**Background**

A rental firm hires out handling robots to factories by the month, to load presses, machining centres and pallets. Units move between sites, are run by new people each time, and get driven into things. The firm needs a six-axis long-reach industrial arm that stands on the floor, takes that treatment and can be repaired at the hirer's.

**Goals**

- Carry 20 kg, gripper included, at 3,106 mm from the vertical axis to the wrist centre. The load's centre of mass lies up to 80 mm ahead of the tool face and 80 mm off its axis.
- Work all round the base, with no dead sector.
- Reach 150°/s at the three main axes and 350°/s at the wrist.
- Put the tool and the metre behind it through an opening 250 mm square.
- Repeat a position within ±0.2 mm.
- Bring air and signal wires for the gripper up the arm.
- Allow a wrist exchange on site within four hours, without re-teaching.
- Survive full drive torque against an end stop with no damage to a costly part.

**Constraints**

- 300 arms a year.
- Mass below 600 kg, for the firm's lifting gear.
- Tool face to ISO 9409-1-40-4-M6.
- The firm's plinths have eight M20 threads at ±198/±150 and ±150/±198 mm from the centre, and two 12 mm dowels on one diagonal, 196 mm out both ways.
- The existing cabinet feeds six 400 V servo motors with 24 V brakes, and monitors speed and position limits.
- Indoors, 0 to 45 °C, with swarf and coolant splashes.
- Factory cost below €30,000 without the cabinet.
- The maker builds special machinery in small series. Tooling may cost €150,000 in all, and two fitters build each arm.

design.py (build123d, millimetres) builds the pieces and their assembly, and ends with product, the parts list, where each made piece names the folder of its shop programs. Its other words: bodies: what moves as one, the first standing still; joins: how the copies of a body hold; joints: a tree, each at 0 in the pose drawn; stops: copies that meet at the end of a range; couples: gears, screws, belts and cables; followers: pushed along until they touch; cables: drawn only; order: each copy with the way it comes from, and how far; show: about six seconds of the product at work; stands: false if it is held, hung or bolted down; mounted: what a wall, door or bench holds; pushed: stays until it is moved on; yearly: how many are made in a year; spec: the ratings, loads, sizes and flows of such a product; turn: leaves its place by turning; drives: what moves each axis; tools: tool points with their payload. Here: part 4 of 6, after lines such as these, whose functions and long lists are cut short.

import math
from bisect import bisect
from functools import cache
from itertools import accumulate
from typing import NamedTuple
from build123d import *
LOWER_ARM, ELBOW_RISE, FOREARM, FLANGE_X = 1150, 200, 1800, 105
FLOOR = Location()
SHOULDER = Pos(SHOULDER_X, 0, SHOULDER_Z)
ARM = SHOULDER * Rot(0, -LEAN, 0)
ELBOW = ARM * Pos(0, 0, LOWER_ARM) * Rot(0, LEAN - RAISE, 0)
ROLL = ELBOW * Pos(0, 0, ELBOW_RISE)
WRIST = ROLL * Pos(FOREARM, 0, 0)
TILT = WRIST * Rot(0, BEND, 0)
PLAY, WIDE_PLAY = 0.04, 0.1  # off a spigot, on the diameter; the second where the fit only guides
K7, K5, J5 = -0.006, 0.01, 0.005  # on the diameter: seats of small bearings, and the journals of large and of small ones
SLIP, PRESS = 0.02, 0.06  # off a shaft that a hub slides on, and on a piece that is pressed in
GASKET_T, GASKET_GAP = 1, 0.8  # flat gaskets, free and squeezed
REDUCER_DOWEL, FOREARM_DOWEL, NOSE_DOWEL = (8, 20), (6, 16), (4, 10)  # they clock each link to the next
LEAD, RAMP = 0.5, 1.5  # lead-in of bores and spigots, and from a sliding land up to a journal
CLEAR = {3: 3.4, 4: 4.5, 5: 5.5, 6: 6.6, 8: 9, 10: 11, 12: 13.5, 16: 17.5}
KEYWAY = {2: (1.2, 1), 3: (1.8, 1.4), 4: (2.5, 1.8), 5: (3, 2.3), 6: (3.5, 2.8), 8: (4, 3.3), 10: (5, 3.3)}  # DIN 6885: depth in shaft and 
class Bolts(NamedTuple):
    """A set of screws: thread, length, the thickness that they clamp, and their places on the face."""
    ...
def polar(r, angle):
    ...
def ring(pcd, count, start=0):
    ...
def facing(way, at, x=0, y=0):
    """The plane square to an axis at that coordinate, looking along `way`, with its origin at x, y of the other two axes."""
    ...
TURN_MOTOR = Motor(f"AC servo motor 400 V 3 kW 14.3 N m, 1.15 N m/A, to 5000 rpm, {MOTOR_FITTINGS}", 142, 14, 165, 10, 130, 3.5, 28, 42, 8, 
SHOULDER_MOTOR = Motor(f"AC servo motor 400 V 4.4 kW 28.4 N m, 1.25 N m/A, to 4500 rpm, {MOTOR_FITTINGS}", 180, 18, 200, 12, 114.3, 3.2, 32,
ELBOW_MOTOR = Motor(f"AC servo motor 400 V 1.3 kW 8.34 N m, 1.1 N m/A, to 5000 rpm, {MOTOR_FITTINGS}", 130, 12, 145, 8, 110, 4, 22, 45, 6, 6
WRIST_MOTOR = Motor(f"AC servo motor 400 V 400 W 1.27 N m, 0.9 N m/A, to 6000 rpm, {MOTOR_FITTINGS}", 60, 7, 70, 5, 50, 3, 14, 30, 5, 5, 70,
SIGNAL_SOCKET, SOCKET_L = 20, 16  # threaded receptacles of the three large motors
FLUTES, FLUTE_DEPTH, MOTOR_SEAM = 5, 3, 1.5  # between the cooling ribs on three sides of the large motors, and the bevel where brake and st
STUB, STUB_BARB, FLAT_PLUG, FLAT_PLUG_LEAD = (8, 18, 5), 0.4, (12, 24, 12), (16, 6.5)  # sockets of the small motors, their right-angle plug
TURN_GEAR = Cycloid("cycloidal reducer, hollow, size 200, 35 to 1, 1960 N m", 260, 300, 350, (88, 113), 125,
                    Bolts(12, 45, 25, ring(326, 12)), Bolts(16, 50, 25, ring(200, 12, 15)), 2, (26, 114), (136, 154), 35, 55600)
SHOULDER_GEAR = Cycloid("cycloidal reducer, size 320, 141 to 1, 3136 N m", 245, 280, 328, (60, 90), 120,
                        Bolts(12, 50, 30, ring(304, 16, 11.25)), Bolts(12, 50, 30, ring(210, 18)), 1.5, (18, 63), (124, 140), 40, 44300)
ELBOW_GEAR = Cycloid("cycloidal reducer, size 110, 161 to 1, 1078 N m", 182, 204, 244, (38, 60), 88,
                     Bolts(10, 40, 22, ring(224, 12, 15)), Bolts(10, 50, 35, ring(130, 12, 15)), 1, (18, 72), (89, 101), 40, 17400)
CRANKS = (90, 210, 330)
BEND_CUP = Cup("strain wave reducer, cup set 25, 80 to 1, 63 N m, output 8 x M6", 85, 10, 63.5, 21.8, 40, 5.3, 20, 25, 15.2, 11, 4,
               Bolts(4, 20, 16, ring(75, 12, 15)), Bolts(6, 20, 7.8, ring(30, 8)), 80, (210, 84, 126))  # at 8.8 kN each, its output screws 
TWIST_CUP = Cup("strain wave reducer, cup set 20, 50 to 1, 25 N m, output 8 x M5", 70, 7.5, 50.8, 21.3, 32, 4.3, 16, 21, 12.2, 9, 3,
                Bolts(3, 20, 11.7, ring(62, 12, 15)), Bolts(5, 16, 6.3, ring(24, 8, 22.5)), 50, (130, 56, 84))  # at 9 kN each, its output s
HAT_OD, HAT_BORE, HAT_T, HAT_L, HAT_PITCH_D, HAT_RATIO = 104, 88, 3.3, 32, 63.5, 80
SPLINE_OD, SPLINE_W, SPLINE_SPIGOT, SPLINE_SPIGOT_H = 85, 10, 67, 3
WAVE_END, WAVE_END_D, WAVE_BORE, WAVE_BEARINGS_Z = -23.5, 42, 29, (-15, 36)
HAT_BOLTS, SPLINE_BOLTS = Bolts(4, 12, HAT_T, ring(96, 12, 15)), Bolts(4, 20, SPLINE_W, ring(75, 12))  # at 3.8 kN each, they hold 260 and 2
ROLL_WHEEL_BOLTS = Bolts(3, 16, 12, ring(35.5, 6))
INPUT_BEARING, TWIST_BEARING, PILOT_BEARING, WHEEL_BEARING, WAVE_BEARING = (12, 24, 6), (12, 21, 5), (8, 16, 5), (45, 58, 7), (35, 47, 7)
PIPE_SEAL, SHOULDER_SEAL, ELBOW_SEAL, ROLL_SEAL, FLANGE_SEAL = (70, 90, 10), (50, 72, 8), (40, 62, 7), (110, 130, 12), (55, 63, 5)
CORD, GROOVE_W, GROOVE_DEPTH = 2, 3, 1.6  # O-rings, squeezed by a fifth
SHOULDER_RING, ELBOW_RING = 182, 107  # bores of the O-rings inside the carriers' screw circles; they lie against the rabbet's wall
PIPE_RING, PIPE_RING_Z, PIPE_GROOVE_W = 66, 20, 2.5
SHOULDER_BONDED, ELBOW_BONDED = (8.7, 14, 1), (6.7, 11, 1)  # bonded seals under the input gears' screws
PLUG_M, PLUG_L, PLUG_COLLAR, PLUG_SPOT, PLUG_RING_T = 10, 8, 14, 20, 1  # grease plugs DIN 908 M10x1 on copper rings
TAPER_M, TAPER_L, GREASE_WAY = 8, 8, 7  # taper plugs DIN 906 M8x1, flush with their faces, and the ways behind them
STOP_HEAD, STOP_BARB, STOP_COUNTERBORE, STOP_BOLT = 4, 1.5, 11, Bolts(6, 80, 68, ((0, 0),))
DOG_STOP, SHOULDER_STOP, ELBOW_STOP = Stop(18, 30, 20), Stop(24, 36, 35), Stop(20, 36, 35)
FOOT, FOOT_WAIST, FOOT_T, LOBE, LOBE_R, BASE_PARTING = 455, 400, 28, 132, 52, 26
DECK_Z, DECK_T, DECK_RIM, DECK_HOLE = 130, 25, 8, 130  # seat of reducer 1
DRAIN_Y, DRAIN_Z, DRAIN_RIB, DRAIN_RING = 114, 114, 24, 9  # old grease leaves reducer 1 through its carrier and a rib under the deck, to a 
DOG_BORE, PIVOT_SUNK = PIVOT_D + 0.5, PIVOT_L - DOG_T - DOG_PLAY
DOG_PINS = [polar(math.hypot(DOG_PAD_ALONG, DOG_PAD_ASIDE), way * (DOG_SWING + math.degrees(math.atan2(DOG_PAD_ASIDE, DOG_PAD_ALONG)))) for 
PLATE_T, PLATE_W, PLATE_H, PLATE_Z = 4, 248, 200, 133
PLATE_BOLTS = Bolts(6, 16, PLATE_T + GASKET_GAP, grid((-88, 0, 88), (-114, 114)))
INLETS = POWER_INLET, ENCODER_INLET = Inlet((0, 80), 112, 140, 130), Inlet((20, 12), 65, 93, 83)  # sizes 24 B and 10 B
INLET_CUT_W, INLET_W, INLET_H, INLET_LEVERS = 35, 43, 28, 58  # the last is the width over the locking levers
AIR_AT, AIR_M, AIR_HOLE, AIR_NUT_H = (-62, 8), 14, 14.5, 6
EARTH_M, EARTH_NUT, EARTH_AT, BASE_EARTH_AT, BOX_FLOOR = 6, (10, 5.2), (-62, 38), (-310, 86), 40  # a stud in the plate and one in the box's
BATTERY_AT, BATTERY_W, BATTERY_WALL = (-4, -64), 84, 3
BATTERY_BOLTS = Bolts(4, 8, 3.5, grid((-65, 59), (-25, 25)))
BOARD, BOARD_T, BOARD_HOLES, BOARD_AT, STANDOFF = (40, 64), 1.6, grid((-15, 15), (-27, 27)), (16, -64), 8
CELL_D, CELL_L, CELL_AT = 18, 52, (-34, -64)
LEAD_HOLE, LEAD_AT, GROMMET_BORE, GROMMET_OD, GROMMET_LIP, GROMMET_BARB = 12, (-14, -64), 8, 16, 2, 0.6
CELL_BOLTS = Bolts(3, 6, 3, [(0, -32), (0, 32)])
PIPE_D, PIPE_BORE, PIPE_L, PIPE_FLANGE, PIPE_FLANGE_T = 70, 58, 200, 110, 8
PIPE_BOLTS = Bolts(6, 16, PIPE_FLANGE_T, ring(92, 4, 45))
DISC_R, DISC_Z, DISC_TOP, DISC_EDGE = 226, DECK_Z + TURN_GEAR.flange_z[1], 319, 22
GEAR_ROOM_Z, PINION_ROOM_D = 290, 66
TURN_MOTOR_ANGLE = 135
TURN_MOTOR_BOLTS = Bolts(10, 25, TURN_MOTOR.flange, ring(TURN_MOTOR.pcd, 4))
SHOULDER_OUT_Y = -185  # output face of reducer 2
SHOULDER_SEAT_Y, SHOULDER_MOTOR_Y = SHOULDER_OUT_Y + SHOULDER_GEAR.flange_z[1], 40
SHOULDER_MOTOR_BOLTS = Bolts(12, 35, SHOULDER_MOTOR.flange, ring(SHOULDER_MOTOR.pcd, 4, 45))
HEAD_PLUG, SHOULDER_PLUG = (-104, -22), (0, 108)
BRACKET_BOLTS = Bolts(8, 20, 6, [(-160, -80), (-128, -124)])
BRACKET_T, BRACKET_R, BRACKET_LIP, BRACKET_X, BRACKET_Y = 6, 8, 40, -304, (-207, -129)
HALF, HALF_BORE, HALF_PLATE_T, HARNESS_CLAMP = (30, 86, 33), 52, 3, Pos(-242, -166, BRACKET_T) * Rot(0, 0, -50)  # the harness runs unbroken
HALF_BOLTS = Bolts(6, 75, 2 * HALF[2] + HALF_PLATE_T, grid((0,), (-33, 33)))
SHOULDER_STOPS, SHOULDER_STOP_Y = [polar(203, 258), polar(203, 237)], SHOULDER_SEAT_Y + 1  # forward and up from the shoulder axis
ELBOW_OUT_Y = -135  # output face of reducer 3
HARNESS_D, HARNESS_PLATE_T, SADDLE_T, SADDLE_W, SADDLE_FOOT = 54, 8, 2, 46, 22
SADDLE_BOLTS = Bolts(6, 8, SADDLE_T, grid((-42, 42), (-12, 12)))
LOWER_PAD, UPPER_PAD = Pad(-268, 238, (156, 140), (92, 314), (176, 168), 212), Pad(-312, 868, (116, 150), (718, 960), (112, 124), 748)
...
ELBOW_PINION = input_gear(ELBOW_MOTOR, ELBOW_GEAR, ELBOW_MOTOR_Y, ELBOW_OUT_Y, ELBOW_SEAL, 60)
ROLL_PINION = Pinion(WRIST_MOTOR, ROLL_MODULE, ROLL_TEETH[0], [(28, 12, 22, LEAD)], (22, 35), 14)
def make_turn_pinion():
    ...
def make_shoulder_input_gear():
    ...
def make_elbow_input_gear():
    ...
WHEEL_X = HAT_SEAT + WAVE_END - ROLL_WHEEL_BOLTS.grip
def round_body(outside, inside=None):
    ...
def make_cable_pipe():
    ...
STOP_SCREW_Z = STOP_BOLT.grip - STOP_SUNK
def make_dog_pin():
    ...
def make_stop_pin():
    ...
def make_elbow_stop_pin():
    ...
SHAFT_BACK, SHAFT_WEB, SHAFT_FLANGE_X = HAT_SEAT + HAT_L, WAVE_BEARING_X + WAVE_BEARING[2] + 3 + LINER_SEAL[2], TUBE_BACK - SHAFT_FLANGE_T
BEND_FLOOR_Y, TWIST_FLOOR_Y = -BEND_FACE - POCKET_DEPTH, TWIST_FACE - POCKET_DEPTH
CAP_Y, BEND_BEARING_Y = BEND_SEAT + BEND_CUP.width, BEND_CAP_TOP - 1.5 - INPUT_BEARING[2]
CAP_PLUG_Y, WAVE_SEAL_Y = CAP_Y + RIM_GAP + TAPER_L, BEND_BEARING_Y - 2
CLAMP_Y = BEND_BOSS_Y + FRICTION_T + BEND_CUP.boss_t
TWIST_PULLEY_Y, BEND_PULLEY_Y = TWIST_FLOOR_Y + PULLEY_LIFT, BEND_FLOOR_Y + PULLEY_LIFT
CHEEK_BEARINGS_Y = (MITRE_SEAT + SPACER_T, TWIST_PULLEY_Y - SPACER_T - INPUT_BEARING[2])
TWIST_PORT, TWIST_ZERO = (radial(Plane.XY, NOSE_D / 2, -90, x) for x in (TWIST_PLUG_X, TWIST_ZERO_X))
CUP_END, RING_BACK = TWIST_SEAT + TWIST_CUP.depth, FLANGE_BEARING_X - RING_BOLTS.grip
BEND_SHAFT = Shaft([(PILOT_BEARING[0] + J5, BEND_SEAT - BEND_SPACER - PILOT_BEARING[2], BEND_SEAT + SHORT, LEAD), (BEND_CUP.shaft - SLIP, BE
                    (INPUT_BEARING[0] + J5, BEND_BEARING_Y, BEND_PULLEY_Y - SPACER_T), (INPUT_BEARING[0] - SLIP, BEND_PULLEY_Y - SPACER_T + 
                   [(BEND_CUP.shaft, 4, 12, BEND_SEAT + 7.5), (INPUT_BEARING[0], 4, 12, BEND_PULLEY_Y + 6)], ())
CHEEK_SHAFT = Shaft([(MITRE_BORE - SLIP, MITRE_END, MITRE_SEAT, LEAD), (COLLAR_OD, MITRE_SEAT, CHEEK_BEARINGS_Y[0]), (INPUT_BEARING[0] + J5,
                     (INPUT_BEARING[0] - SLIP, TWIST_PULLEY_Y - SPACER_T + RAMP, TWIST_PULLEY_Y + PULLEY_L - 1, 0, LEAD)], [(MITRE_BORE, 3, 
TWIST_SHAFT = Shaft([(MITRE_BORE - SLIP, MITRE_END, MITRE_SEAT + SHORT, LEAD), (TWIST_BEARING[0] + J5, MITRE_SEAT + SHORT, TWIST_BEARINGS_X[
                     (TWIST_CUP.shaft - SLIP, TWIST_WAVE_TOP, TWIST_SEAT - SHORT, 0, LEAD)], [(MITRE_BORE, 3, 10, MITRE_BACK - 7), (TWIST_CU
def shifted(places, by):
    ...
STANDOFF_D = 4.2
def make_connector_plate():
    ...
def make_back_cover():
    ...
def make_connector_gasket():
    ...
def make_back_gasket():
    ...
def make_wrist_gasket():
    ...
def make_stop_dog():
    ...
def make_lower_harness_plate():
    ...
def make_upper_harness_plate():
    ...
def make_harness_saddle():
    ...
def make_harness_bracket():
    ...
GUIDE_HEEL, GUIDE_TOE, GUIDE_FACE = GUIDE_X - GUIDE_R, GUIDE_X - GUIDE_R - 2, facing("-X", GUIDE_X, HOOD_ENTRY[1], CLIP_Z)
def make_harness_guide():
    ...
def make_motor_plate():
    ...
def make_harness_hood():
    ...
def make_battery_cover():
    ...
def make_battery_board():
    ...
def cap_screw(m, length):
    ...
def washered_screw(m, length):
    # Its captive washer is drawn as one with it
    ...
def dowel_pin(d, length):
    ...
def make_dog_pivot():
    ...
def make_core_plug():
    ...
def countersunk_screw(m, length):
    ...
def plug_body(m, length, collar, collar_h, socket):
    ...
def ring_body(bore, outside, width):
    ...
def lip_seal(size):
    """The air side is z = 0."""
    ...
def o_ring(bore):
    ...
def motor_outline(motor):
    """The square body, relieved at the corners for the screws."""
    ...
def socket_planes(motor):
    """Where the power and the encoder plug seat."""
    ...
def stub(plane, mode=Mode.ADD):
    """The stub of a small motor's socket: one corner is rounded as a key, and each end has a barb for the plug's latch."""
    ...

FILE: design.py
@cache
def motor_parts(motor):
    """Stator housing, rotor, brake and encoder."""
    drum, brake_end = 0.25 * motor.side, -motor.stator - motor.brake
    small = motor.side < 100

    def receptacle(plane, d):
        extrude(plane * rounded(*((10, 22) if small else (d + 4, d + 4)), 2), -0.1 * motor.side - 2)
        if small:
            stub(plane)
        else:
            extrude(plane * disc(d), SOCKET_L)

    def flutes(top, length):
        for angle in () if small else (90, 180, 270):
            with Locations(radial(Plane.XY, motor.side / 2, angle, top - length / 2)), Locations(*((0, (k - FLUTES // 2) * motor.side / 9) for k in range(FLUTES))):
                Box(length, motor.side / 18, 2 * FLUTE_DEPTH, mode=Mode.SUBTRACT)

    with BuildPart() as stator:
        extrude(rounded(motor.side, motor.side, motor.side / 12), -motor.flange)
        extrude(motor_outline(motor), -motor.stator)
        chamfer(stator.faces().sort_by(Axis.Z)[0].edges(), MOTOR_SEAM / (3 if small else 1))
        flutes(-motor.flange - 10, motor.stator - motor.flange - 20)
        round_body([(motor.pilot - PLAY, 0, motor.pilot_h, 0, LEAD)])
        receptacle(socket_planes(motor)[0], motor.socket)
        bored(facing("+Z", -motor.flange - 6), 2 * drum + 1, motor.stator - motor.flange - 14)
        Hole(motor.shaft / 2 + 0.04)
        bored(Plane.XY, CLEAR[motor.m], motor.flange, ring(motor.pcd, 4, 45))
    with BuildPart() as rotor:
        disc_z = brake_end + motor.brake / 2
        round_body([(1.6 * drum, brake_end - 8, brake_end - 6), (motor.shaft, brake_end - 6, disc_z), (2.2 * drum, disc_z, disc_z + 4), (motor.shaft, disc_z + 4, 8.1 - motor.stator), (2 * drum, 8.1 - motor.stator, -motor.flange - 6.1), (motor.shaft, -motor.flange - 6.1, motor.pilot_h),
                    (motor.shaft - SLIP, motor.pilot_h, motor.shaft_l, 0, LEAD)])
        length = motor.shaft_l - motor.pilot_h - 11
        extrude(key_seat(motor.shaft, motor.key, motor.shaft_l - 3 - length / 2) * slot(length, motor.key - 0.04), sum(KEYWAY[motor.key]) - 0.3)
        bored(facing("+Z", motor.shaft_l), motor.end_m, 2.5 * motor.end_m)
    with BuildPart() as brake:
        extrude(Plane.XY.offset(-motor.stator) * motor_outline(motor), -motor.brake)
        chamfer(brake.faces().sort_by(Axis.Z)[0].edges(), motor.side / 60)
        flutes(-motor.stator - 8, motor.brake - 8)
        bored(facing("+Z", disc_z + 4.3), 2.2 * drum + 1, 4.6)
        Hole(motor.shaft / 2 + 0.5)
    with BuildPart() as encoder:
        round_body([(0.72 * motor.side, brake_end - motor.encoder, brake_end, motor.side / 30)])
        receptacle(socket_planes(motor)[1], SIGNAL_SOCKET)
        bored(facing("+Z", brake_end), 1.6 * drum + 4, 12)
    return stator.part, rotor.part, brake.part, encoder.part


def plug_length(d):
    return 1.4 * d + 8


def motor_plug(d):
    with BuildPart() as plug:
        round_body([(d + 6, 0, SOCKET_L + 4, 1, 1), (d - 2, SOCKET_L + 4, plug_length(d), 0, 3)])
        bored(facing("-Z", 0), d, SOCKET_L)
    return plug.part


def make_flat_plug():
    aside, out = FLAT_PLUG_LEAD
    with BuildPart() as plug:
        extrude(rounded(*FLAT_PLUG[:2], 2), FLAT_PLUG[2])
        extrude(facing("-Y", 0, 0, out) * disc(10), aside)
        stub(Plane.XY, Mode.SUBTRACT)
    return plug.part


def make_lead_plug():
    with BuildPart() as plug:
        round_body([(LEAD_PLUG_M, -LEAD_PLUG_THREAD, 0, LEAD), (LEAD_PLUG_D, 0, 12, LEAD, LEAD), (LEAD_PLUG_D - 2, 12, LEAD_PLUG_L, 0, 2)])
    return plug.part


def make_panel_socket():
    with BuildPart() as socket:
        round_body([(PANEL_M - 2, -PANEL_TAIL, -3, 2), (PANEL_M + 4, -3, 0), (PANEL_M, 0, PANEL_FRONT, 0, LEAD)])
        bored(facing("+Z", PANEL_FRONT), LEAD_PLUG_M, LEAD_PLUG_THREAD + 2)
    return socket.part


def make_pillar():
    with BuildPart() as pillar:
        with BuildSketch():
            RegularPolygon(PILLAR_FLATS / 2, 6, major_radius=False)
        extrude(amount=PILLAR_L)
        round_body([(PILLAR_BOLTS.m, -PILLAR_STUD, 0, LEAD)])
        bored(facing("+Z", PILLAR_L), PILLAR_BOLTS.m, PILLAR_BOLTS.drilled)
    return pillar.part


def bearing_vee(gear):
    # A reducer runs on a pair of angular contact bearings, drawn as one vee
    return [(0, gear.flange_z[0] - 12), (6, gear.flange_z[0] - 6), (0, gear.flange_z[0])]


def crank_lands(gear):
    # A crank's two journals, and between them its eccentrics, drawn as one collar
    d = gear.centres / 2
    return [(d, 0.4 * gear.top, 0.5 * gear.top), (d + 8, 0.5 * gear.top, 0.75 * gear.top), (d, 0.75 * gear.top, gear.gear_z[1] + 2)]


@cache
def cycloid_parts(gear):
    """Case and carrier."""
    low, (under, over), top = 24, gear.flange_z, gear.top
    r, v = gear.carrier / 2, bearing_vee(gear)
    inner = r - 8
    with BuildPart() as case:
        turned(steps((gear.body - 2, low, under, 1), (gear.flange, under, over, 1, LEAD), (gear.body - PLAY, over, top, 0, 1)) + [(inner + 0.1, top), *((inner + 0.1 + a, z) for a, z in v[::-1]), (inner + 0.1, low)])
        passed(facing("+Z", over), gear.case_bolts)
        dowel_hole(facing("+Z", over), REDUCER_DOWEL, gear.case_bolts.dowel)
    with BuildPart() as carrier:
        turned([(0, 0), (r - PLAY / 2 - LEAD, 0), (r - PLAY / 2, LEAD), (r - PLAY / 2, low - 1), (inner, low - 1), *((inner + a, z) for a, z in v), (inner, top), (0, top)])
        bored(facing("-Z", 0), gear.carrier_bolts.m, gear.carrier_bolts.drilled, gear.carrier_bolts.places)
        dowel_hole(facing("-Z", 0), REDUCER_DOWEL, opposite(gear.carrier_bolts.dowel))
        if gear is TURN_GEAR:
            bored(facing("-Z", 0), PIPE_D, top)
            bored(facing("+Z", top), GREASE_WAY, top, [(0, DRAIN_Y)])  # the grease's way through the stages is drawn straight
            turned([(0, top - 60), (50.05, top - 60), *((50.05 + a, z) for a, z in v), (50.05, top), (0, top)], mode=Mode.SUBTRACT)
            bored(facing("-Z", 0), PIPE_BOLTS.m, PIPE_BOLTS.drilled, PIPE_BOLTS.places)
        else:
            Hole(gear.centres / 3)
            for d, start, end in crank_lands(gear):
                bored(facing("+Z", end + 0.1), d + 0.1, end - start + 0.2, [polar(gear.centres, a) for a in CRANKS])
    return case.part, carrier.part


def crank_gear(gear):
    with BuildPart() as crank:
        round_body(crank_lands(gear))
        extrude(Plane.XY.offset(gear.gear_z[0]) * gear_outline(gear.module, gear.teeth[1]), gear.gear_z[1] - gear.gear_z[0])
    return crank.part


def make_centre_gear():
    gear = TURN_GEAR
    with BuildPart() as wheel:
        turned([(0, gear.top - 59.9), (50, gear.top - 59.9), *((50 + a, z) for a, z in bearing_vee(gear)), (50, gear.gear_z[0]), (0, gear.gear_z[0])])
        extrude(Plane.XY.offset(gear.gear_z[0]) * gear_outline(gear.module, gear.teeth[1]), gear.gear_z[1] - gear.gear_z[0])
        Hole(PIPE_D / 2 + 3)
    return wheel.part


@cache
def cup_parts(cup):
    # Circular spline, flexspline and wave generator; the fine teeth are drawn smooth and the cam round
    r, t, low = cup.pitch_d / 2 - 0.2, 0.7, -cup.depth
    with BuildPart() as spline:
        round_body([(cup.od, 0, cup.width, LEAD, LEAD)], [(cup.pitch_d + 0.1, 0, cup.width)])
        passed(facing("+Z", cup.width), cup.spline_bolts, cup.width)
    with BuildPart() as flexspline:
        turned([(cup.bore / 2, low), (cup.boss / 2, low), (cup.boss / 2, low + 0.3), (r - 2.5, low + 0.3), (r - 0.3, low + 2.5), (r - 0.3, -1), (r, 0), (r, cup.width), (r - 1, cup.width), (r - 1, low + 2.8), (r - 2.8, low + 0.3 + t),
                (cup.boss / 2, low + 0.3 + t), (cup.boss / 2, low + cup.boss_t), (cup.bore / 2, low + cup.boss_t)])
        passed(facing("-Z", low), cup.boss_bolts, cup.boss_t)
    with BuildPart() as wave:
        round_body([(2 * r - 2.2, 0, cup.width - 0.3), (cup.hub, cup.width - 0.3, cup.hub_top)], [(cup.shaft, 0, cup.hub_top)])
        turned([(0.75 * r, cup.width / 2), (0.88 * r, cup.width / 2), (0.88 * r, cup.width), (0.75 * r, cup.width)], mode=Mode.SUBTRACT)
        hub_keyway(cup.shaft, cup.key, 0, cup.hub_top)
    return spline.part, flexspline.part, wave.part


@cache
def hat_parts():
    # Circular spline, flexspline and hollow wave generator; the fine teeth are drawn smooth and the cam round
    r, t, teeth = HAT_PITCH_D / 2 - 0.2, 0.7, HAT_L - SPLINE_W
    (rear, front), collar = WAVE_BEARINGS_Z, WAVE_BEARINGS_Z[0] + WHEEL_BEARING[2]
    with BuildPart() as spline:
        round_body([(SPLINE_OD, teeth, HAT_L, LEAD, LEAD), (SPLINE_SPIGOT - SLIP, HAT_L, HAT_L + SPLINE_SPIGOT_H, 0, 0.3)], [(HAT_PITCH_D + 0.1, teeth, HAT_L + SPLINE_SPIGOT_H)])
        passed(facing("-Z", teeth), SPLINE_BOLTS)
    with BuildPart() as flexspline:
        rim, boss = (HAT_OD - SLIP) / 2, HAT_BORE / 2
        turned([(boss, 0), (rim, 0), (rim, HAT_T), (boss, HAT_T), (boss, 0.3 + t), (r + 1.5, 0.3 + t), (r - 0.3, 2.8), (r - 0.3, teeth - 1), (r, teeth), (r, HAT_L), (r - 1, HAT_L), (r - 1, 2.5), (r + 1.2, 0.3), (boss, 0.3)])
        passed(facing("+Z", HAT_T), HAT_BOLTS)
    with BuildPart() as wave:
        end = front + WAVE_BEARING[2]
        round_body([(WAVE_END_D - SLIP, WAVE_END, rear - 2), (WHEEL_BEARING[0] + J5, rear - LEAD, collar), (WHEEL_BEARING[0] + 4, collar, collar + 3), (40, collar + 3, teeth + 0.3), (2 * r - 2.2, teeth + 0.3, HAT_L),
                    (WAVE_BEARING[0] + 3, HAT_L, front), (WAVE_BEARING[0] + J5, front, end, 0, LEAD)], [(WAVE_BORE, WAVE_END, end)])
        bored(facing("-Z", WAVE_END), ROLL_WHEEL_BOLTS.m, ROLL_WHEEL_BOLTS.thread, ROLL_WHEEL_BOLTS.places)
    return spline.part, flexspline.part, wave.part


def make_roll_nut():
    bore, od, w = ROLL_NUT
    with BuildPart() as nut:
        round_body([(od, 0, w - 2, 1, 1), (bore + 11, w - 2, w)], [(bore, 0, w)])
        with PolarLocations(od / 2, 4):
            Box(7, 8, 2 * w, mode=Mode.SUBTRACT)
    return nut.part


PULLEY_R = PULLEY_TEETH * BELT_PITCH / (2 * math.pi)
BELT_LAND, BELT_BACK, BELT_TOOTH, PULLEY_HUB_D, SET_SCREW = 0.57, 1.17, 1.9, 28, (4, 4)
BELT_MID = (PULLEY_HUB + PULLEY_L) / 2


@cache
def pulley(bore, key):
    with BuildPart() as wheel:
        with BuildSketch(Plane.XY.offset(PULLEY_HUB)):
            Circle(PULLEY_R - BELT_LAND)
            with PolarLocations(PULLEY_R - BELT_LAND, PULLEY_TEETH, 180 / PULLEY_TEETH):
                SlotOverall(4.3, 3.15, mode=Mode.SUBTRACT)
        extrude(amount=PULLEY_L - PULLEY_HUB)
        with Locations((0, 0, PULLEY_HUB), (0, 0, PULLEY_L - 1.5)):
            Cylinder(PULLEY_R + 2, 1.5, align=UP)
        Cylinder(PULLEY_HUB_D / 2, PULLEY_HUB, align=UP)
        Hole(bore / 2)
        hub_keyway(bore, key, 0, PULLEY_L)
        bored(facing("+X", PULLEY_HUB_D / 2, 0, PULLEY_HUB / 2), SET_SCREW[0], PULLEY_HUB_D / 2)
    return wheel.part


def timing_belt(length):
    """Round two like pulleys: one on the origin, the other toward -x."""
    arc = math.pi * PULLEY_R
    run = length / 2 - arc

    def point(s, inward):
        way, s, r = (1 if s < length / 2 else -1), s % (length / 2), PULLEY_R - inward
        x, y = (s - run / 2, r) if s < run else (run / 2 + r * math.sin((s - run) / PULLEY_R), r * math.cos((s - run) / PULLEY_R))
        return way * x - run / 2, way * y

    tooth = [(-1.45, BELT_LAND), (-0.8, BELT_LAND + BELT_TOOTH), (0.8, BELT_LAND + BELT_TOOTH), (1.45, BELT_LAND)]
    with BuildPart() as belt:
        extrude(Pos(-run / 2, 0) * slot(run + 2 * (PULLEY_R + BELT_BACK), 2 * (PULLEY_R + BELT_BACK)), BELT_W / 2, both=True)
        extrude(outline([point((k + 0.5) * BELT_PITCH + u, h) for k in range(length // BELT_PITCH) for u, h in tooth]), BELT_W, both=True, mode=Mode.SUBTRACT)
    return belt.part


def make_mitre_gear():
    """Its cone's apex is the origin; a tooth lies on +x."""
    m, r, s = MITRE_MODULE, MITRE_MODULE * MITRE_TEETH / 2, math.sqrt(0.5)
    toe, virtual = 0.72, MITRE_TEETH / s

    def flank(rise):  # a point of the tooth's heel, that far above the pitch cone
        at = m * virtual / 2 + rise
        return r + rise * s, at * math.radians(half_tooth(m, virtual, at)), r - rise * s

    side = [flank(rise * m) for rise in (-1.5, -0.6, 0, 0.5, 1)]
    heel = side + [(x, -y, z) for x, y, z in side[::-1]]
    root = (r - 1.25 * m * s, r + 1.25 * m * s)
    with BuildPart() as gear:
        turned([(MITRE_BORE / 2, MITRE_FRONT), (toe * root[0] - 0.6, MITRE_FRONT), (toe * root[0] - 0.1, toe * root[1] - 0.1), (root[0] + 0.1, root[1] + 0.1), (MITRE_HUB / 2, root[1] + 2), (MITRE_HUB / 2, MITRE_BACK), (MITRE_BORE / 2, MITRE_BACK)])
        tooth = Solid.make_loft([Wire.make_polygon([Vector(*p) * scale for p in heel]) for scale in (toe, 1)], ruled=True)
        with PolarLocations(0, MITRE_TEETH):
            add(tooth)
        hub_keyway(MITRE_BORE, 3, MITRE_FRONT - 1, MITRE_BACK)
    return gear.part


def inlet_body(inlet):
    # Its two locking levers are drawn closed, as plain cheeks
    with BuildPart() as housing:
        extrude(rounded(inlet.body, INLET_W, 4), inlet.bolts.grip)
        extrude(rounded(inlet.cut + 6, INLET_CUT_W + 2, 4), INLET_H)
        extrude(rounded(inlet.cut - 2, INLET_CUT_W - 2, 3), -16)
        for way in (1, -1):
            extrude(facing("+Y", 0, way * inlet.cut / 3, INLET_H - 9) * rounded(18, 14, 5), INLET_LEVERS / 2, both=True)
        extrude(Plane.XY.offset(INLET_H) * rounded(inlet.cut + 1, INLET_CUT_W - 3, 2), -12, mode=Mode.SUBTRACT)
        passed(facing("+Z", inlet.bolts.grip), inlet.bolts)
    return housing.part


def make_clamp_half():
    with BuildPart() as half:
        extrude(rounded(*HALF[:2], 8), HALF[2])
        extrude(facing("+X", 0, 0, HALF[2]) * disc(HALF_BORE), HALF[0], both=True, mode=Mode.SUBTRACT)
        passed(facing("+Z", HALF[2]), HALF_BOLTS, HALF[2])
    return half.part


def make_clamp_plate():
    with BuildPart() as plate:
        extrude(rounded(*HALF[:2], 8), HALF_PLATE_T)
        passed(facing("+Z", HALF_PLATE_T), HALF_BOLTS, HALF_PLATE_T)
    return plate.part


def make_battery():
    with BuildPart() as pack:
        extrude(rounded(CELL_D, CELL_L + 22, 3), CELL_BOLTS.grip)
        extrude(facing("+Y", 0, 0, CELL_D / 2 + 2) * disc(CELL_D), CELL_L / 2, both=True)
        passed(facing("+Z", CELL_BOLTS.grip), CELL_BOLTS)
    return pack.part


def bored_fitting(m, length, collar, collar_h, bores):
    """A threaded fitting with a hexagon; each bore is (diameter, x, y)."""
    with BuildPart() as fitting:
        round_body([(m, -length, 0, LEAD), (collar - 2, 0, collar_h, 0, 2)])
        with BuildSketch():
            RegularPolygon(collar / 2, 6, major_radius=False)
        extrude(amount=collar_h / 3)
        for d, x, y in bores:
            bored(facing("+Z", collar_h, x, y), d, collar_h + length)
    return fitting.part


def make_grommet():
    with BuildPart() as grommet:
        round_body([(LEAD_HOLE + 2 * GROMMET_BARB, -GROMMET_LIP, 0, 1.2), (LEAD_HOLE, 0, PLATE_T), (GROMMET_OD, PLATE_T, PLATE_T + GROMMET_LIP, 0, 0.8)], [(GROMMET_BORE, -GROMMET_LIP, PLATE_T + GROMMET_LIP, 0.4, 0.4)])
    return grommet.part


def make_harness_clip():
    # Band and rubber lining are drawn as one
    r = CLIP_HIGH
    with BuildPart() as clip:
        extrude(Pos(0, -(CLIP_REACH + 8) / 2) * rounded(CLIP_W, CLIP_REACH + 8, 3), CLIP_BOLT.grip)
        extrude(facing("+X", 0, 0, r) * (disc(2 * r) - disc(CLIP_D)), CLIP_W / 2 + 1, both=True)
        passed(facing("+Z", CLIP_BOLT.grip), CLIP_BOLT)
    return clip.part


def make_lead_grip():
    with BuildPart() as grip:
        round_body([(LEAD_GRIP_D, 0, LEAD_GRIP_T, 1, 1)])
        for d, left, high in WRIST_LEADS:
            bored(facing("+Z", LEAD_GRIP_T), d, LEAD_GRIP_T, [(high, -left)])
    return grip.part


def make_hood_insert():
    with BuildPart() as insert:
        round_body([(INSERT_D + INSERT_OVER, 0, INSERT_T, 1, 1)])
        for d, place in INSERT_LEADS:
            bored(facing("+Z", INSERT_T), d, INSERT_T, [place])
    return insert.part


def make_friction_shim():
    with BuildPart() as shim:
        round_body([(BEND_CUP.boss, 0, FRICTION_T)], [(BEND_CUP.bore + 0.2, 0, FRICTION_T)])
        passed(facing("+Z", FRICTION_T), BEND_CUP.boss_bolts, FRICTION_T)
    return shim.part


def hexagon_nut(m, flats, height):
    with BuildPart() as nut:
        with BuildSketch():
            RegularPolygon(flats / 2, 6, major_radius=False)
            Circle(m / 2, mode=Mode.SUBTRACT)
        extrude(amount=height)
    return nut.part


# ================================================================ where the pieces sit
def seat(frame, plane):
    return frame * plane.location


def up(frame, z, turn=0):
    return frame * Pos(0, 0, z) * Rot(0, 0, turn)


def down(frame, z=0):
    return frame * Pos(0, 0, z) * Rot(180, 0, 0)


def meshed(toward, phase, teeth):
    """The turn of a wheel whose pinion lies in that direction, with a tooth at `phase`."""
    return toward - (phase - toward - 180) * teeth[0] / teeth[1] + 180 / teeth[1]


def crank_places(carrier, gear):
    return [carrier * Pos(*polar(gear.centres, a)) * Rot(0, 0, meshed(a + 180, 0, gear.teeth)) for a in CRANKS]


def key_place(frame, d, key, length, z):
    return seat(frame, key_seat(d, key, z))


ARM_TIP = up(ARM, LOWER_ARM)
CONNECTORS = up(seat(FLOOR, CONNECTOR_FACE), GASKET_GAP)
INLET_SEATS = [CONNECTORS * Pos(*inlet.at, PLATE_T) for inlet in INLETS]
BOARD_SEAT, BATTERY_SEAT, CELL_SEAT = CONNECTORS * Pos(*BOARD_AT, STANDOFF), CONNECTORS * Pos(*BATTERY_AT, PLATE_T), CONNECTORS * Pos(*CELL_AT, PLATE_T)
AIR_SEAT, EARTH_SEAT = CONNECTORS * Pos(*AIR_AT, PLATE_T), CONNECTORS * Pos(*EARTH_AT, PLATE_T)
BASE_EARTH_SEAT = seat(FLOOR, BASE_EARTH_FACE)
EARTH_NUTS = [down(EARTH_SEAT, -PLATE_T), down(BASE_EARTH_SEAT, BASE_PARTING - BOX_FLOOR)]
DOG_AXIS = seat(FLOOR, DOG_FACE)

TURN_UNIT, PIPE_SEAT = up(FLOOR, DECK_Z), up(FLOOR, DECK_Z - PIPE_FLANGE_T)
TURN_DRIVE = up(down(seat(FLOOR, TURN_MOTOR_SEAT)), 0, -TURN_MOTOR_ANGLE - 90)
CENTRE_GEAR = up(TURN_UNIT, 0, meshed(TURN_MOTOR_ANGLE, TURN_MOTOR_ANGLE + 90, TURN_GEAR.teeth))
BRACKET_PLACE = seat(FLOOR, HEAD_PAD)
CLAMP_SEAT = BRACKET_PLACE * HARNESS_CLAMP

SHOULDER_CASE, SHOULDER_CARRIER = (seat(frame, facing("+Y", SHOULDER_OUT_Y)) for frame in (SHOULDER, ARM))
SHOULDER_DRIVE, SHOULDER_ROTOR = (seat(frame, facing("-Y", SHOULDER_MOTOR_Y)) for frame in (SHOULDER * Rot(0, 180, 0), ARM))
ELBOW_CASE, ELBOW_CARRIER = (seat(frame, facing("+Y", ELBOW_OUT_Y)) for frame in (ELBOW, ARM_TIP))
ELBOW_DRIVE, ELBOW_ROTOR = (seat(frame, facing("-Y", ELBOW_MOTOR_Y)) for frame in (ELBOW * Rot(0, 180, 0), ARM_TIP))
SHOULDER_CRANKS, ELBOW_CRANKS = crank_places(SHOULDER_CARRIER, SHOULDER_GEAR), crank_places(ELBOW_CARRIER, ELBOW_GEAR)
DOG_SEATS, SHOULDER_STOP_SEATS, ELBOW_STOP_SEATS = ([seat(frame, face) * Pos(*at) for at in places] for frame, face, places in (
    (FLOOR, DOG_FACE, DOG_PINS), (FLOOR, SHOULDER_STOP_FACE, SHOULDER_STOPS), (ELBOW, ELBOW_STOP_FACE, ELBOW_STOPS)))
PLATE_SEATS = [seat(ARM, pad_face(pad)) for pad in (LOWER_PAD, UPPER_PAD)]
SADDLE_SEATS = [place * Pos(0, pad.saddle - pad.s, HARNESS_PLATE_T) for place, pad in zip(PLATE_SEATS, (LOWER_PAD, UPPER_PAD))]
PLUG_SEATS = [BRACKET_PLACE * Pos(*HEAD_PLUG), seat(FLOOR, SHOULDER_MOTOR_SEAT) * Pos(*opposite(SHOULDER_PLUG)), seat(ARM, HUB_FACE), seat(ARM, TIP_FACE), seat(ELBOW, ELBOW_MOTOR_SEAT) * Pos(*ELBOW_PLUG)]
HOOD_SEAT, BACK_SEAT, USER_SEAT, GLAND_SEAT, AIR_OUTLET = (seat(ELBOW, face) for face in (ELBOW_PAD, BACK_FACE.offset(GASKET_GAP), USER_FACE, GLAND_FACE, AIR_OUT_FACE))
CLIP_SEAT, WINDOW_SEAT = seat(HOOD_SEAT, GUIDE_FACE), HOOD_SEAT * Pos(*HOOD_WINDOW_AT)
REDUCER_DOWELS = [frame * Pos(*bolts.dowel, z) for carrier, case, gear in ((TURN_UNIT, TURN_UNIT, TURN_GEAR), (SHOULDER_CARRIER, SHOULDER_CASE, SHOULDER_GEAR), (ELBOW_CARRIER, ELBOW_CASE, ELBOW_GEAR))
                  for frame, bolts, z in ((carrier, gear.carrier_bolts, 0), (case, gear.case_bolts, gear.flange_z[1]))]

ROLL_AXIS = seat(ROLL, FORWARD)
ROLL_UNIT = up(ROLL_AXIS, HAT_SEAT)
ROLL_DRIVE = ROLL_AXIS * Pos(-ROLL_CENTRES, 0, ROLL_MOTOR_X) * Rot(0, 0, 90)
ROLL_INPUT = up(ROLL_AXIS, 0, meshed(180, 90, ROLL_TEETH))
GEAR_CASE_BACK = down(ROLL_AXIS, ROLL_MOTOR_X)
SOCKET_SEAT = up(GEAR_CASE_BACK, PILLAR_L)
PANEL_SOCKETS = [SOCKET_SEAT * Pos(*place) for place in SOCKET_PLACES]

BEND_AXIS, CHEEK_AXIS, TILT_AXIS, NOSE_AXIS = seat(WRIST, SIDE), seat(WRIST, HUB_AXIS), seat(TILT, SIDE), seat(TILT, FORWARD)

BEND_INPUT, CHEEK_INPUT, TWIST_INPUT = up(BEND_AXIS, 0, 90), up(CHEEK_AXIS, 0, -90), up(NOSE_AXIS, 0, 180 / MITRE_TEETH)
BEND_MOUNT, TWIST_MOUNT = BEND_AXIS * Pos(BEND_MOTOR_X, 0, BEND_FLOOR_Y), CHEEK_AXIS * Pos(TWIST_MOTOR_X, 0, TWIST_FLOOR_Y)
BEND_DRIVE, TWIST_DRIVE, BEND_ROTOR, TWIST_ROTOR = up(BEND_MOUNT, 0, 180), up(TWIST_MOUNT, 0, 180), up(BEND_MOUNT, 0, 90), up(TWIST_MOUNT, 0, -90)
MOTOR_PULLEYS = [up(BEND_ROTOR, PULLEY_LIFT), up(TWIST_ROTOR, PULLEY_LIFT)]
SHAFT_PULLEYS = [up(BEND_INPUT, BEND_PULLEY_Y), up(CHEEK_INPUT, TWIST_PULLEY_Y)]
COVER_SEATS = [up(BEND_AXIS, GASKET_GAP - BEND_FACE), up(CHEEK_AXIS, TWIST_FACE + GASKET_GAP)]
INPUT_BEARINGS = [up(BEND_AXIS, BEND_BEARING_Y), *(up(CHEEK_AXIS, y) for y in CHEEK_BEARINGS_Y)]
TWIST_BEARINGS = [up(NOSE_AXIS, x) for x in TWIST_BEARINGS_X]
ROLL_BEARINGS = [up(ROLL_AXIS, x) for x in ROLL_BEARINGS_X]
PILOT_SEAT = up(BEND_AXIS, BEND_SEAT - BEND_SPACER - PILOT_BEARING[2])
END_SEATS = [down(CHEEK_INPUT, MITRE_FRONT), down(TWIST_INPUT, MITRE_FRONT), up(TWIST_INPUT, TWIST_SEAT)]
WIDE_KEYS = [key_place(BEND_INPUT, *BEND_SHAFT.keys[0]), key_place(BEND_INPUT, *BEND_SHAFT.keys[1]), key_place(CHEEK_INPUT, *CHEEK_SHAFT.keys[1])]
NARROW_KEYS = [key_place(CHEEK_INPUT, *CHEEK_SHAFT.keys[0]), *(key_place(TWIST_INPUT, *key) for key in TWIST_SHAFT.keys)]
SET_SEATS = [seat(place, facing("+X", d / 2 - KEYWAY[key][0] + high + SET_SCREW[1], 0, PULLEY_HUB / 2)) for places, d, key, high in (
    (MOTOR_PULLEYS, WRIST_MOTOR.shaft, WRIST_MOTOR.key, sum(KEYWAY[WRIST_MOTOR.key]) - 0.3), (SHAFT_PULLEYS, INPUT_BEARING[0], 4, 4)) for place in places]
WRIST_DRIVES = [ROLL_DRIVE, BEND_DRIVE, TWIST_DRIVE]
LARGE_DRIVES = [(TURN_DRIVE, TURN_MOTOR), (SHOULDER_DRIVE, SHOULDER_MOTOR), (ELBOW_DRIVE, ELBOW_MOTOR)]
POWER_PLUGS, SIGNAL_PLUGS = ([seat(drive, socket_planes(motor)[k]) for drive, motor in LARGE_DRIVES] for k in (0, 1))
FLAT_POWER_PLUGS, FLAT_SIGNAL_PLUGS = ([seat(drive, plane) for drive in WRIST_DRIVES] for plane in socket_planes(WRIST_MOTOR))
FOREARM_DOWELS = [ROLL_AXIS * Pos(*at, x) for at, x in ((ROLL_BOLTS.dowel, CASE_FRONT), (FLARE_DOWEL, TUBE_BACK), (COLLAR_BOLTS.dowel, TUBE_FRONT), (opposite(GEAR_CASE_BOLTS.dowel), ROLL_BACK))]
# Each grease room has a plug at either end: new grease goes in at one, and drives the old out at the other
TAPER_SEATS = [seat(FLOOR, DRAIN_FACE), *(GEAR_CASE_BACK * Pos(*at) for at, _ in ROLL_PLUGS), BEND_AXIS * Pos(*BEND_CAP_PLUG, CAP_PLUG_Y), *(seat(TILT, face) for face, _ in TILT_PORTS), seat(NOSE_AXIS, TWIST_PORT)]


def under_gasket(place):
    """A gasket under a cover's seat; it is drawn free, a tenth into each face."""
    return up(place, -(GASKET_GAP + GASKET_T) / 2)


def motor_screws(bolts):
    return bolts._replace(places=ring(2 * math.hypot(*bolts.places[0]), 4, 45))


def pinion_screw(pinion, rotor, seal=0):
    return Bolts(pinion.motor.end_m, pinion.screw_l, 0, CENTRE), [up(rotor, pinion.face[1] + seal)]


# Each set of screws: the body that carries it, the screws, and the faces under their heads.
# Those in the drives and links are of class 12.9; they and the set screws go in with thread-locking compound.
SCREWS = {
    "Connector plate screw": ("base", PLATE_BOLTS, [up(CONNECTORS, PLATE_T)]),
    "Inlet screw": ("base", POWER_INLET.bolts, [up(INLET_SEATS[0], POWER_INLET.bolts.grip)]),
    "Encoder inlet screw": ("base", ENCODER_INLET.bolts, [up(INLET_SEATS[1], ENCODER_INLET.bolts.grip)]),
    "Board screw": ("base", Bolts(3, 6, BOARD_T, BOARD_HOLES), [up(BOARD_SEAT, BOARD_T)]),
    "Battery screw": ("base", CELL_BOLTS, [up(CELL_SEAT, CELL_BOLTS.grip)]),
    "Battery cover screw": ("base", BATTERY_BOLTS, [up(BATTERY_SEAT, BATTERY_BOLTS.grip)]),
    "Earth screw": ("base", Bolts(EARTH_M, 12, 0, CENTRE), [EARTH_SEAT]),
    "Base earth screw": ("base", Bolts(EARTH_M, 25, 0, CENTRE), [BASE_EARTH_SEAT]),
    "Dog pin screw": ("base", STOP_BOLT, [up(place, STOP_SCREW_Z) for place in DOG_SEATS]),
    "Turn carrier screw": ("base", TURN_GEAR.carrier_bolts, [down(TURN_UNIT, -DECK_T)]),
    "Pipe screw": ("base", PIPE_BOLTS, [down(PIPE_SEAT)]),
    "Turn case screw": ("head", TURN_GEAR.case_bolts, [down(TURN_UNIT, TURN_GEAR.flange_z[0])]),
    "Turn motor screw": ("head", motor_screws(TURN_MOTOR_BOLTS), [down(TURN_DRIVE, -TURN_MOTOR.flange)]),
    "Turn pinion screw": ("turn rotor", *pinion_screw(TURN_PINION, TURN_DRIVE)),
    "Bracket screw": ("head", BRACKET_BOLTS, [up(BRACKET_PLACE, BRACKET_T)]),
    "Clamp screw": ("head", HALF_BOLTS, [up(CLAMP_SEAT, HALF_BOLTS.grip)]),
    "Stop pin screw": ("head", STOP_BOLT, [up(place, STOP_SCREW_Z) for place in SHOULDER_STOP_SEATS]),
    "Shoulder case screw": ("head", SHOULDER_GEAR.case_bolts, [down(SHOULDER_CASE, SHOULDER_GEAR.flange_z[0])]),
    "Shoulder motor screw": ("head", SHOULDER_MOTOR_BOLTS, [down(SHOULDER_DRIVE, -SHOULDER_MOTOR.flange)]),
    "Shoulder gear screw": ("shoulder rotor", *pinion_screw(SHOULDER_PINION, SHOULDER_ROTOR, SHOULDER_BONDED[2])),
    "Shoulder carrier screw": ("lower arm", SHOULDER_GEAR.carrier_bolts, [seat(ARM, HUB_FACE)]),
    "Lower plate screw": ("lower arm", LOWER_PAD.bolts, [up(PLATE_SEATS[0], HARNESS_PLATE_T)]),
    "Upper plate screw": ("lower arm", UPPER_PAD.bolts, [up(PLATE_SEATS[1], HARNESS_PLATE_T)]),
    "Saddle screw": ("lower arm", SADDLE_BOLTS, [up(place, SADDLE_T) for place in SADDLE_SEATS]),
    "Elbow carrier screw": ("lower arm", ELBOW_GEAR.carrier_bolts, [seat(ARM, TIP_FACE)]),
    "Elbow stop pin screw": ("elbow", STOP_BOLT, [up(place, STOP_SCREW_Z) for place in ELBOW_STOP_SEATS]),
    "Elbow case screw": ("elbow", ELBOW_GEAR.case_bolts, [down(ELBOW_CASE, ELBOW_GEAR.flange_z[0])]),
    "Elbow motor screw": ("elbow", ELBOW_MOTOR_BOLTS, [down(ELBOW_DRIVE, -ELBOW_MOTOR.flange)]),
    "Elbow gear screw": ("elbow rotor", *pinion_screw(ELBOW_PINION, ELBOW_ROTOR, ELBOW_BONDED[2])),
    "Guide screw": ("elbow", GUIDE_BOLTS, [up(HOOD_SEAT, GUIDE_T)]),
    "Clip screw": ("elbow", CLIP_BOLT, [up(CLIP_SEAT, CLIP_BOLT.grip)]),
    "Hood screw": ("elbow", HOOD_BOLTS, [up(HOOD_SEAT, HOOD_BOLTS.grip)]),
    "Back cover screw": ("elbow", BACK_BOLTS, [up(BACK_SEAT, BACK_COVER_T)]),
    "Roll housing screw": ("elbow", ROLL_BOLTS, [up(ROLL_AXIS, CASE_FRONT + ROLL_BOLTS.grip)]),
    "Gear case screw": ("elbow", GEAR_CASE_BOLTS, [GEAR_CASE_BACK]),
    "Roll unit screw": ("elbow", HAT_BOLTS, [up(ROLL_UNIT, HAT_T)]),
    "Socket plate screw": ("elbow", PILLAR_BOLTS, [up(SOCKET_SEAT, SOCKET_PLATE_T)]),
    "Roll motor screw": ("elbow", ROLL_MOTOR_BOLTS, [down(ROLL_DRIVE, -WRIST_MOTOR.flange)]),
    "Roll pinion screw": ("roll rotor", *pinion_screw(ROLL_PINION, ROLL_DRIVE)),
    "Roll wheel screw": ("roll input", ROLL_WHEEL_BOLTS, [down(ROLL_INPUT, WHEEL_X)]),
    "Roll output screw": ("forearm", SPLINE_BOLTS, [down(ROLL_AXIS, SHAFT_BACK - SPLINE_W)]),
    "Flare screw": ("forearm", FLARE_BOLTS, [up(ROLL_AXIS, TUBE_BACK + FLARE_BOLTS.grip)]),
    "Collar screw": ("forearm", COLLAR_BOLTS, [down(ROLL_AXIS, TUBE_FRONT - COLLAR_BOLTS.grip)]),
    "Bend sleeve screw": ("forearm", BEND_SLEEVE_BOLTS, [up(BEND_AXIS, BEND_FLOOR_Y + SLEEVE_FLANGE_T)]),
    "Bend spline screw": ("forearm", BEND_CUP.spline_bolts, [up(BEND_AXIS, CAP_Y + BEND_CAP_T)]),
    "Twist sleeve screw": ("forearm", TWIST_SLEEVE_BOLTS, [up(CHEEK_AXIS, TWIST_FLOOR_Y + SLEEVE_FLANGE_T)]),
    "Bend motor screw": ("forearm", WRIST_MOTOR_BOLTS, [down(BEND_DRIVE, -WRIST_MOTOR.flange)]),
    "Twist motor screw": ("forearm", WRIST_MOTOR_BOLTS, [down(TWIST_DRIVE, -WRIST_MOTOR.flange)]),
    "Bend plate screw": ("forearm", MOTOR_PLATE_BOLTS, [up(BEND_MOUNT, MOTOR_PLATE_T)]),
    "Twist plate screw": ("forearm", MOTOR_PLATE_BOLTS, [up(TWIST_MOUNT, MOTOR_PLATE_T)]),
    "Bend cover screw": ("forearm", COVER_BOLTS, [up(COVER_SEATS[0], COVER_BOSS_H)]),
    "Twist cover screw": ("forearm", COVER_BOLTS, [up(COVER_SEATS[1], COVER_BOSS_H)]),
    "Bend boss screw": ("tilt body", BEND_CUP.boss_bolts, [up(TILT_AXIS, CLAMP_Y + CLAMP_RING_T)]),
    "Nose screw": ("tilt body", NOSE_BOLTS, [up(NOSE_AXIS, NOSE_SEAT)]),
    "Twist cap screw": ("tilt body", CAP_BOLTS, [up(NOSE_AXIS, NOSE_SEAT)]),
    "Twist spline screw": ("tilt body", TWIST_CUP.spline_bolts, [down(NOSE_AXIS, TILT_FACE)]),
    "Twist ring screw": ("flange", RING_BOLTS, [down(NOSE_AXIS, RING_BACK)]),
    "Twist boss screw": ("flange", TWIST_CUP.boss_bolts, [down(NOSE_AXIS, CUP_END - TWIST_CUP.boss_bolts.grip)]),
    "Cheek end screw": ("cheek shaft", END_BOLT, [up(END_SEATS[0], END_WASHER[1])]),
    "Mitre end screw": ("twist input", END_BOLT, [up(END_SEATS[1], END_WASHER[1])]),
    "Wave end screw": ("twist input", END_BOLT, [up(END_SEATS[2], END_WASHER[1])]),
}
COUNTERSUNK, WASHERED = ("Twist spline screw", "Twist ring screw"), ("Roll housing screw", "Flare screw", "Collar screw")


def screws(name):
    _, bolts, faces = SCREWS[name]
    screw = (countersunk_screw if name in COUNTERSUNK else washered_screw if name in WASHERED else cap_screw)(bolts.m, bolts.length)
    return [face * Pos(*place) * screw for face in faces for place in bolts.places]


if __name__ == "__main__":
    turn_motor, shoulder_motor, elbow_motor, wrist_motor = (motor_parts(motor) for motor in (TURN_MOTOR, SHOULDER_MOTOR, ELBOW_MOTOR, WRIST_MOTOR))
    turn_unit, shoulder_unit, elbow_unit = (cycloid_parts(gear) for gear in (TURN_GEAR, SHOULDER_GEAR, ELBOW_GEAR))
    roll_hat, bend_cup, twist_cup = hat_parts(), cup_parts(BEND_CUP), cup_parts(TWIST_CUP)
    shoulder_crank, elbow_crank, mitre_gear = crank_gear(SHOULDER_GEAR), crank_gear(ELBOW_GEAR), make_mitre_gear()
    dog_pin, stop_pin, elbow_stop_pin = make_dog_pin(), make_stop_pin(), make_elbow_stop_pin()
    saddle, motor_plate, wrist_cover, core_plug, wrist_gasket, clamp_half = make_harness_saddle(), make_motor_plate(), make_wrist_cover(), make_core_plug(), make_wrist_gasket(), make_clamp_half()
    grease_plug, taper_plug, set_screw = plug_body(PLUG_M, PLUG_L, PLUG_COLLAR, 3, 5), plug_body(TAPER_M, TAPER_L, 0, 0, 4), plug_body(*SET_SCREW, 0, 0, 2)
    power_plug, signal_plug, earth_nut = motor_plug(TURN_MOTOR.socket), motor_plug(SIGNAL_SOCKET), hexagon_nut(EARTH_M, *EARTH_NUT)
    flat_plug, lead_plug, panel_socket, panel_nut, pillar = make_flat_plug(), make_lead_plug(), make_panel_socket(), hexagon_nut(PANEL_M, *PANEL_NUT), make_pillar()
    assembly = Compound(children=[
        FLOOR * make_base(),  # Base-1
        CONNECTORS * make_connector_plate(),  # Connector plate-1
        under_gasket(CONNECTORS) * make_connector_gasket(),  # Connector gasket-1
        INLET_SEATS[0] * inlet_body(POWER_INLET),  # Inlet-1
        INLET_SEATS[1] * inlet_body(ENCODER_INLET),  # Encoder inlet-1
        AIR_SEAT * bored_fitting(AIR_M, 10, 19, 18, [(7, 0, 0)]),  # Air fitting-1
        down(AIR_SEAT, -PLATE_T) * hexagon_nut(AIR_M, 19, AIR_NUT_H),  # Air fitting nut-1
        *[place * earth_nut for place in EARTH_NUTS],  # Earth nut
        *[CONNECTORS * Pos(*place) * ring_body(3, STANDOFF_D, STANDOFF) for place in shifted(BOARD_HOLES, BOARD_AT)],  # Standoff
        CONNECTORS * Pos(*LEAD_AT) * make_grommet(),  # Grommet-1
        BOARD_SEAT * make_battery_board(),  # Battery board-1
        CELL_SEAT * make_battery(),  # Battery-1
        BATTERY_SEAT * make_battery_cover(),  # Battery cover-1
        DOG_AXIS * make_stop_dog(),  # Stop dog-1
        up(DOG_AXIS, -PIVOT_SUNK) * make_dog_pivot(),  # Dog pivot-1
        *[place * dog_pin for place in DOG_SEATS],  # Dog pin
        *[place * ring_body(*DOG_STOP) for place in DOG_SEATS],  # Dog pad
        TURN_UNIT * Pos(0, DRAIN_Y, -GROOVE_DEPTH / 2) * o_ring(DRAIN_RING),  # Drain O-ring-1
        *[up(place, -REDUCER_DOWEL[1] / 2) * dowel_pin(*REDUCER_DOWEL) for place in REDUCER_DOWELS],  # Reducer dowel
        PIPE_SEAT * make_cable_pipe(),  # Cable pipe-1
        up(PIPE_SEAT, PIPE_RING_Z + PIPE_GROOVE_W / 2) * o_ring(PIPE_RING),  # Pipe O-ring-1
        TURN_UNIT * turn_unit[0],  # Turn reducer case-1
        TURN_UNIT * turn_unit[1],  # Turn reducer carrier-1
        CENTRE_GEAR * make_centre_gear(),  # Turn centre gear-1
        up(FLOOR, DISC_Z + GROOVE_DEPTH / 2) * o_ring(TURN_GEAR.body),  # Turn O-ring-1
        FLOOR * make_turning_head(),  # Turning head-1
        down(FLOOR, GEAR_ROOM_Z + PIPE_SEAL[2] + 1) * lip_seal(PIPE_SEAL),  # Pipe seal-1
        up(TURN_DRIVE, GROOVE_DEPTH / 2) * o_ring(TURN_MOTOR.pilot),  # Turn motor O-ring-1
        TURN_DRIVE * turn_motor[0],  # Turn stator-1
        TURN_DRIVE * turn_motor[1],  # Turn rotor-1
        TURN_DRIVE * turn_motor[2],  # Turn brake-1
        TURN_DRIVE * turn_motor[3],  # Turn encoder-1
        TURN_DRIVE * make_turn_pinion(),  # Turn pinion-1
        BRACKET_PLACE * make_harness_bracket(),  # Harness bracket-1
        *[place * clamp_half for place in (CLAMP_SEAT, down(CLAMP_SEAT, 2 * HALF[2]))],  # Clamp half
        up(CLAMP_SEAT, 2 * HALF[2]) * make_clamp_plate(),  # Clamp plate-1
        SHOULDER_CASE * shoulder_unit[0],  # Shoulder reducer case-1
        SHOULDER_CARRIER * shoulder_unit[1],  # Shoulder reducer carrier-1
        *[place * shoulder_crank for place in SHOULDER_CRANKS],  # Shoulder crank
        up(SHOULDER_CASE, SHOULDER_GEAR.flange_z[1] + GROOVE_DEPTH / 2) * o_ring(SHOULDER_GEAR.body),  # Shoulder O-ring-1

        up(SHOULDER_DRIVE, SEAL_DEPTH) * lip_seal(SHOULDER_SEAL),  # Shoulder seal-1
        SHOULDER_DRIVE * shoulder_motor[0],  # Shoulder stator-1
        SHOULDER_ROTOR * shoulder_motor[1],  # Shoulder rotor-1
        SHOULDER_DRIVE * shoulder_motor[2],  # Shoulder brake-1
        SHOULDER_DRIVE * shoulder_motor[3],  # Shoulder encoder-1
        SHOULDER_ROTOR * make_shoulder_input_gear(),  # Shoulder input gear-1
        up(SHOULDER_ROTOR, SHOULDER_PINION.face[1]) * ring_body(*SHOULDER_BONDED),  # Shoulder screw seal-1
        *[place * stop_pin for place in SHOULDER_STOP_SEATS],  # Stop pin
        *[place * ring_body(*SHOULDER_STOP) for place in SHOULDER_STOP_SEATS],  # Stop pad
        ARM * make_lower_arm(),  # Lower arm-1
        *[seat(ARM, face) * core_plug for face in CORE_PLUG_SEATS],  # Core plug
        up(SHOULDER_CARRIER, -GROOVE_DEPTH / 2) * o_ring(SHOULDER_RING),  # Shoulder carrier O-ring-1
        up(ELBOW_CARRIER, -GROOVE_DEPTH / 2) * o_ring(ELBOW_RING),  # Elbow carrier O-ring-1
        PLATE_SEATS[0] * make_lower_harness_plate(),  # Lower harness plate-1
        PLATE_SEATS[1] * make_upper_harness_plate(),  # Upper harness plate-1
        *[place * saddle for place in SADDLE_SEATS],  # Harness saddle
        ELBOW_CASE * elbow_unit[0],  # Elbow reducer case-1
        ELBOW_CARRIER * elbow_unit[1],  # Elbow reducer carrier-1
        *[place * elbow_crank for place in ELBOW_CRANKS],  # Elbow crank
        up(ELBOW_CASE, ELBOW_GEAR.flange_z[1] + GROOVE_DEPTH / 2) * o_ring(ELBOW_GEAR.body),  # Elbow O-ring-1
        ELBOW * make_elbow_housing(),  # Elbow housing-1
        *[place * elbow_stop_pin for place in ELBOW_STOP_SEATS],  # Elbow stop pin
        *[place * ring_body(*ELBOW_STOP) for place in ELBOW_STOP_SEATS],  # Elbow stop pad
        up(ELBOW_DRIVE, SEAL_DEPTH) * lip_seal(ELBOW_SEAL),  # Elbow seal-1
        ELBOW_DRIVE * elbow_motor[0],  # Elbow stator-1
        ELBOW_ROTOR * elbow_motor[1],  # Elbow rotor-1
        ELBOW_DRIVE * elbow_motor[2],  # Elbow brake-1
        ELBOW_DRIVE * elbow_motor[3],  # Elbow encoder-1
        ELBOW_ROTOR * make_elbow_input_gear(),  # Elbow input gear-1
        up(ELBOW_ROTOR, ELBOW_PINION.face[1]) * ring_body(*ELBOW_BONDED),  # Elbow screw seal-1
        *[place * power_plug for place in POWER_PLUGS[::2]],  # Power plug
        POWER_PLUGS[1] * motor_plug(SHOULDER_MOTOR.socket),  # Shoulder plug-1
        *[place * signal_plug for place in SIGNAL_PLUGS],  # Encoder plug
        *[place * ring_body(PLUG_M + 0.2, PLUG_COLLAR, PLUG_RING_T) for place in PLUG_SEATS],  # Plug ring
        *[up(place, PLUG_RING_T) * grease_plug for place in PLUG_SEATS],  # Grease plug
        *[place * taper_plug for place in TAPER_SEATS],  # Taper plug
        HOOD_SEAT * make_harness_hood(),  # Harness hood-1
        up(WINDOW_SEAT, -INSERT_SEAT) * make_hood_insert(),  # Hood insert-1
        HOOD_SEAT * make_harness_guide(),  # Harness guide-1
        CLIP_SEAT * make_harness_clip(),  # Harness clip-1
        BACK_SEAT * make_back_cover(),  # Back cover-1
        under_gasket(BACK_SEAT) * make_back_gasket(),  # Back gasket-1
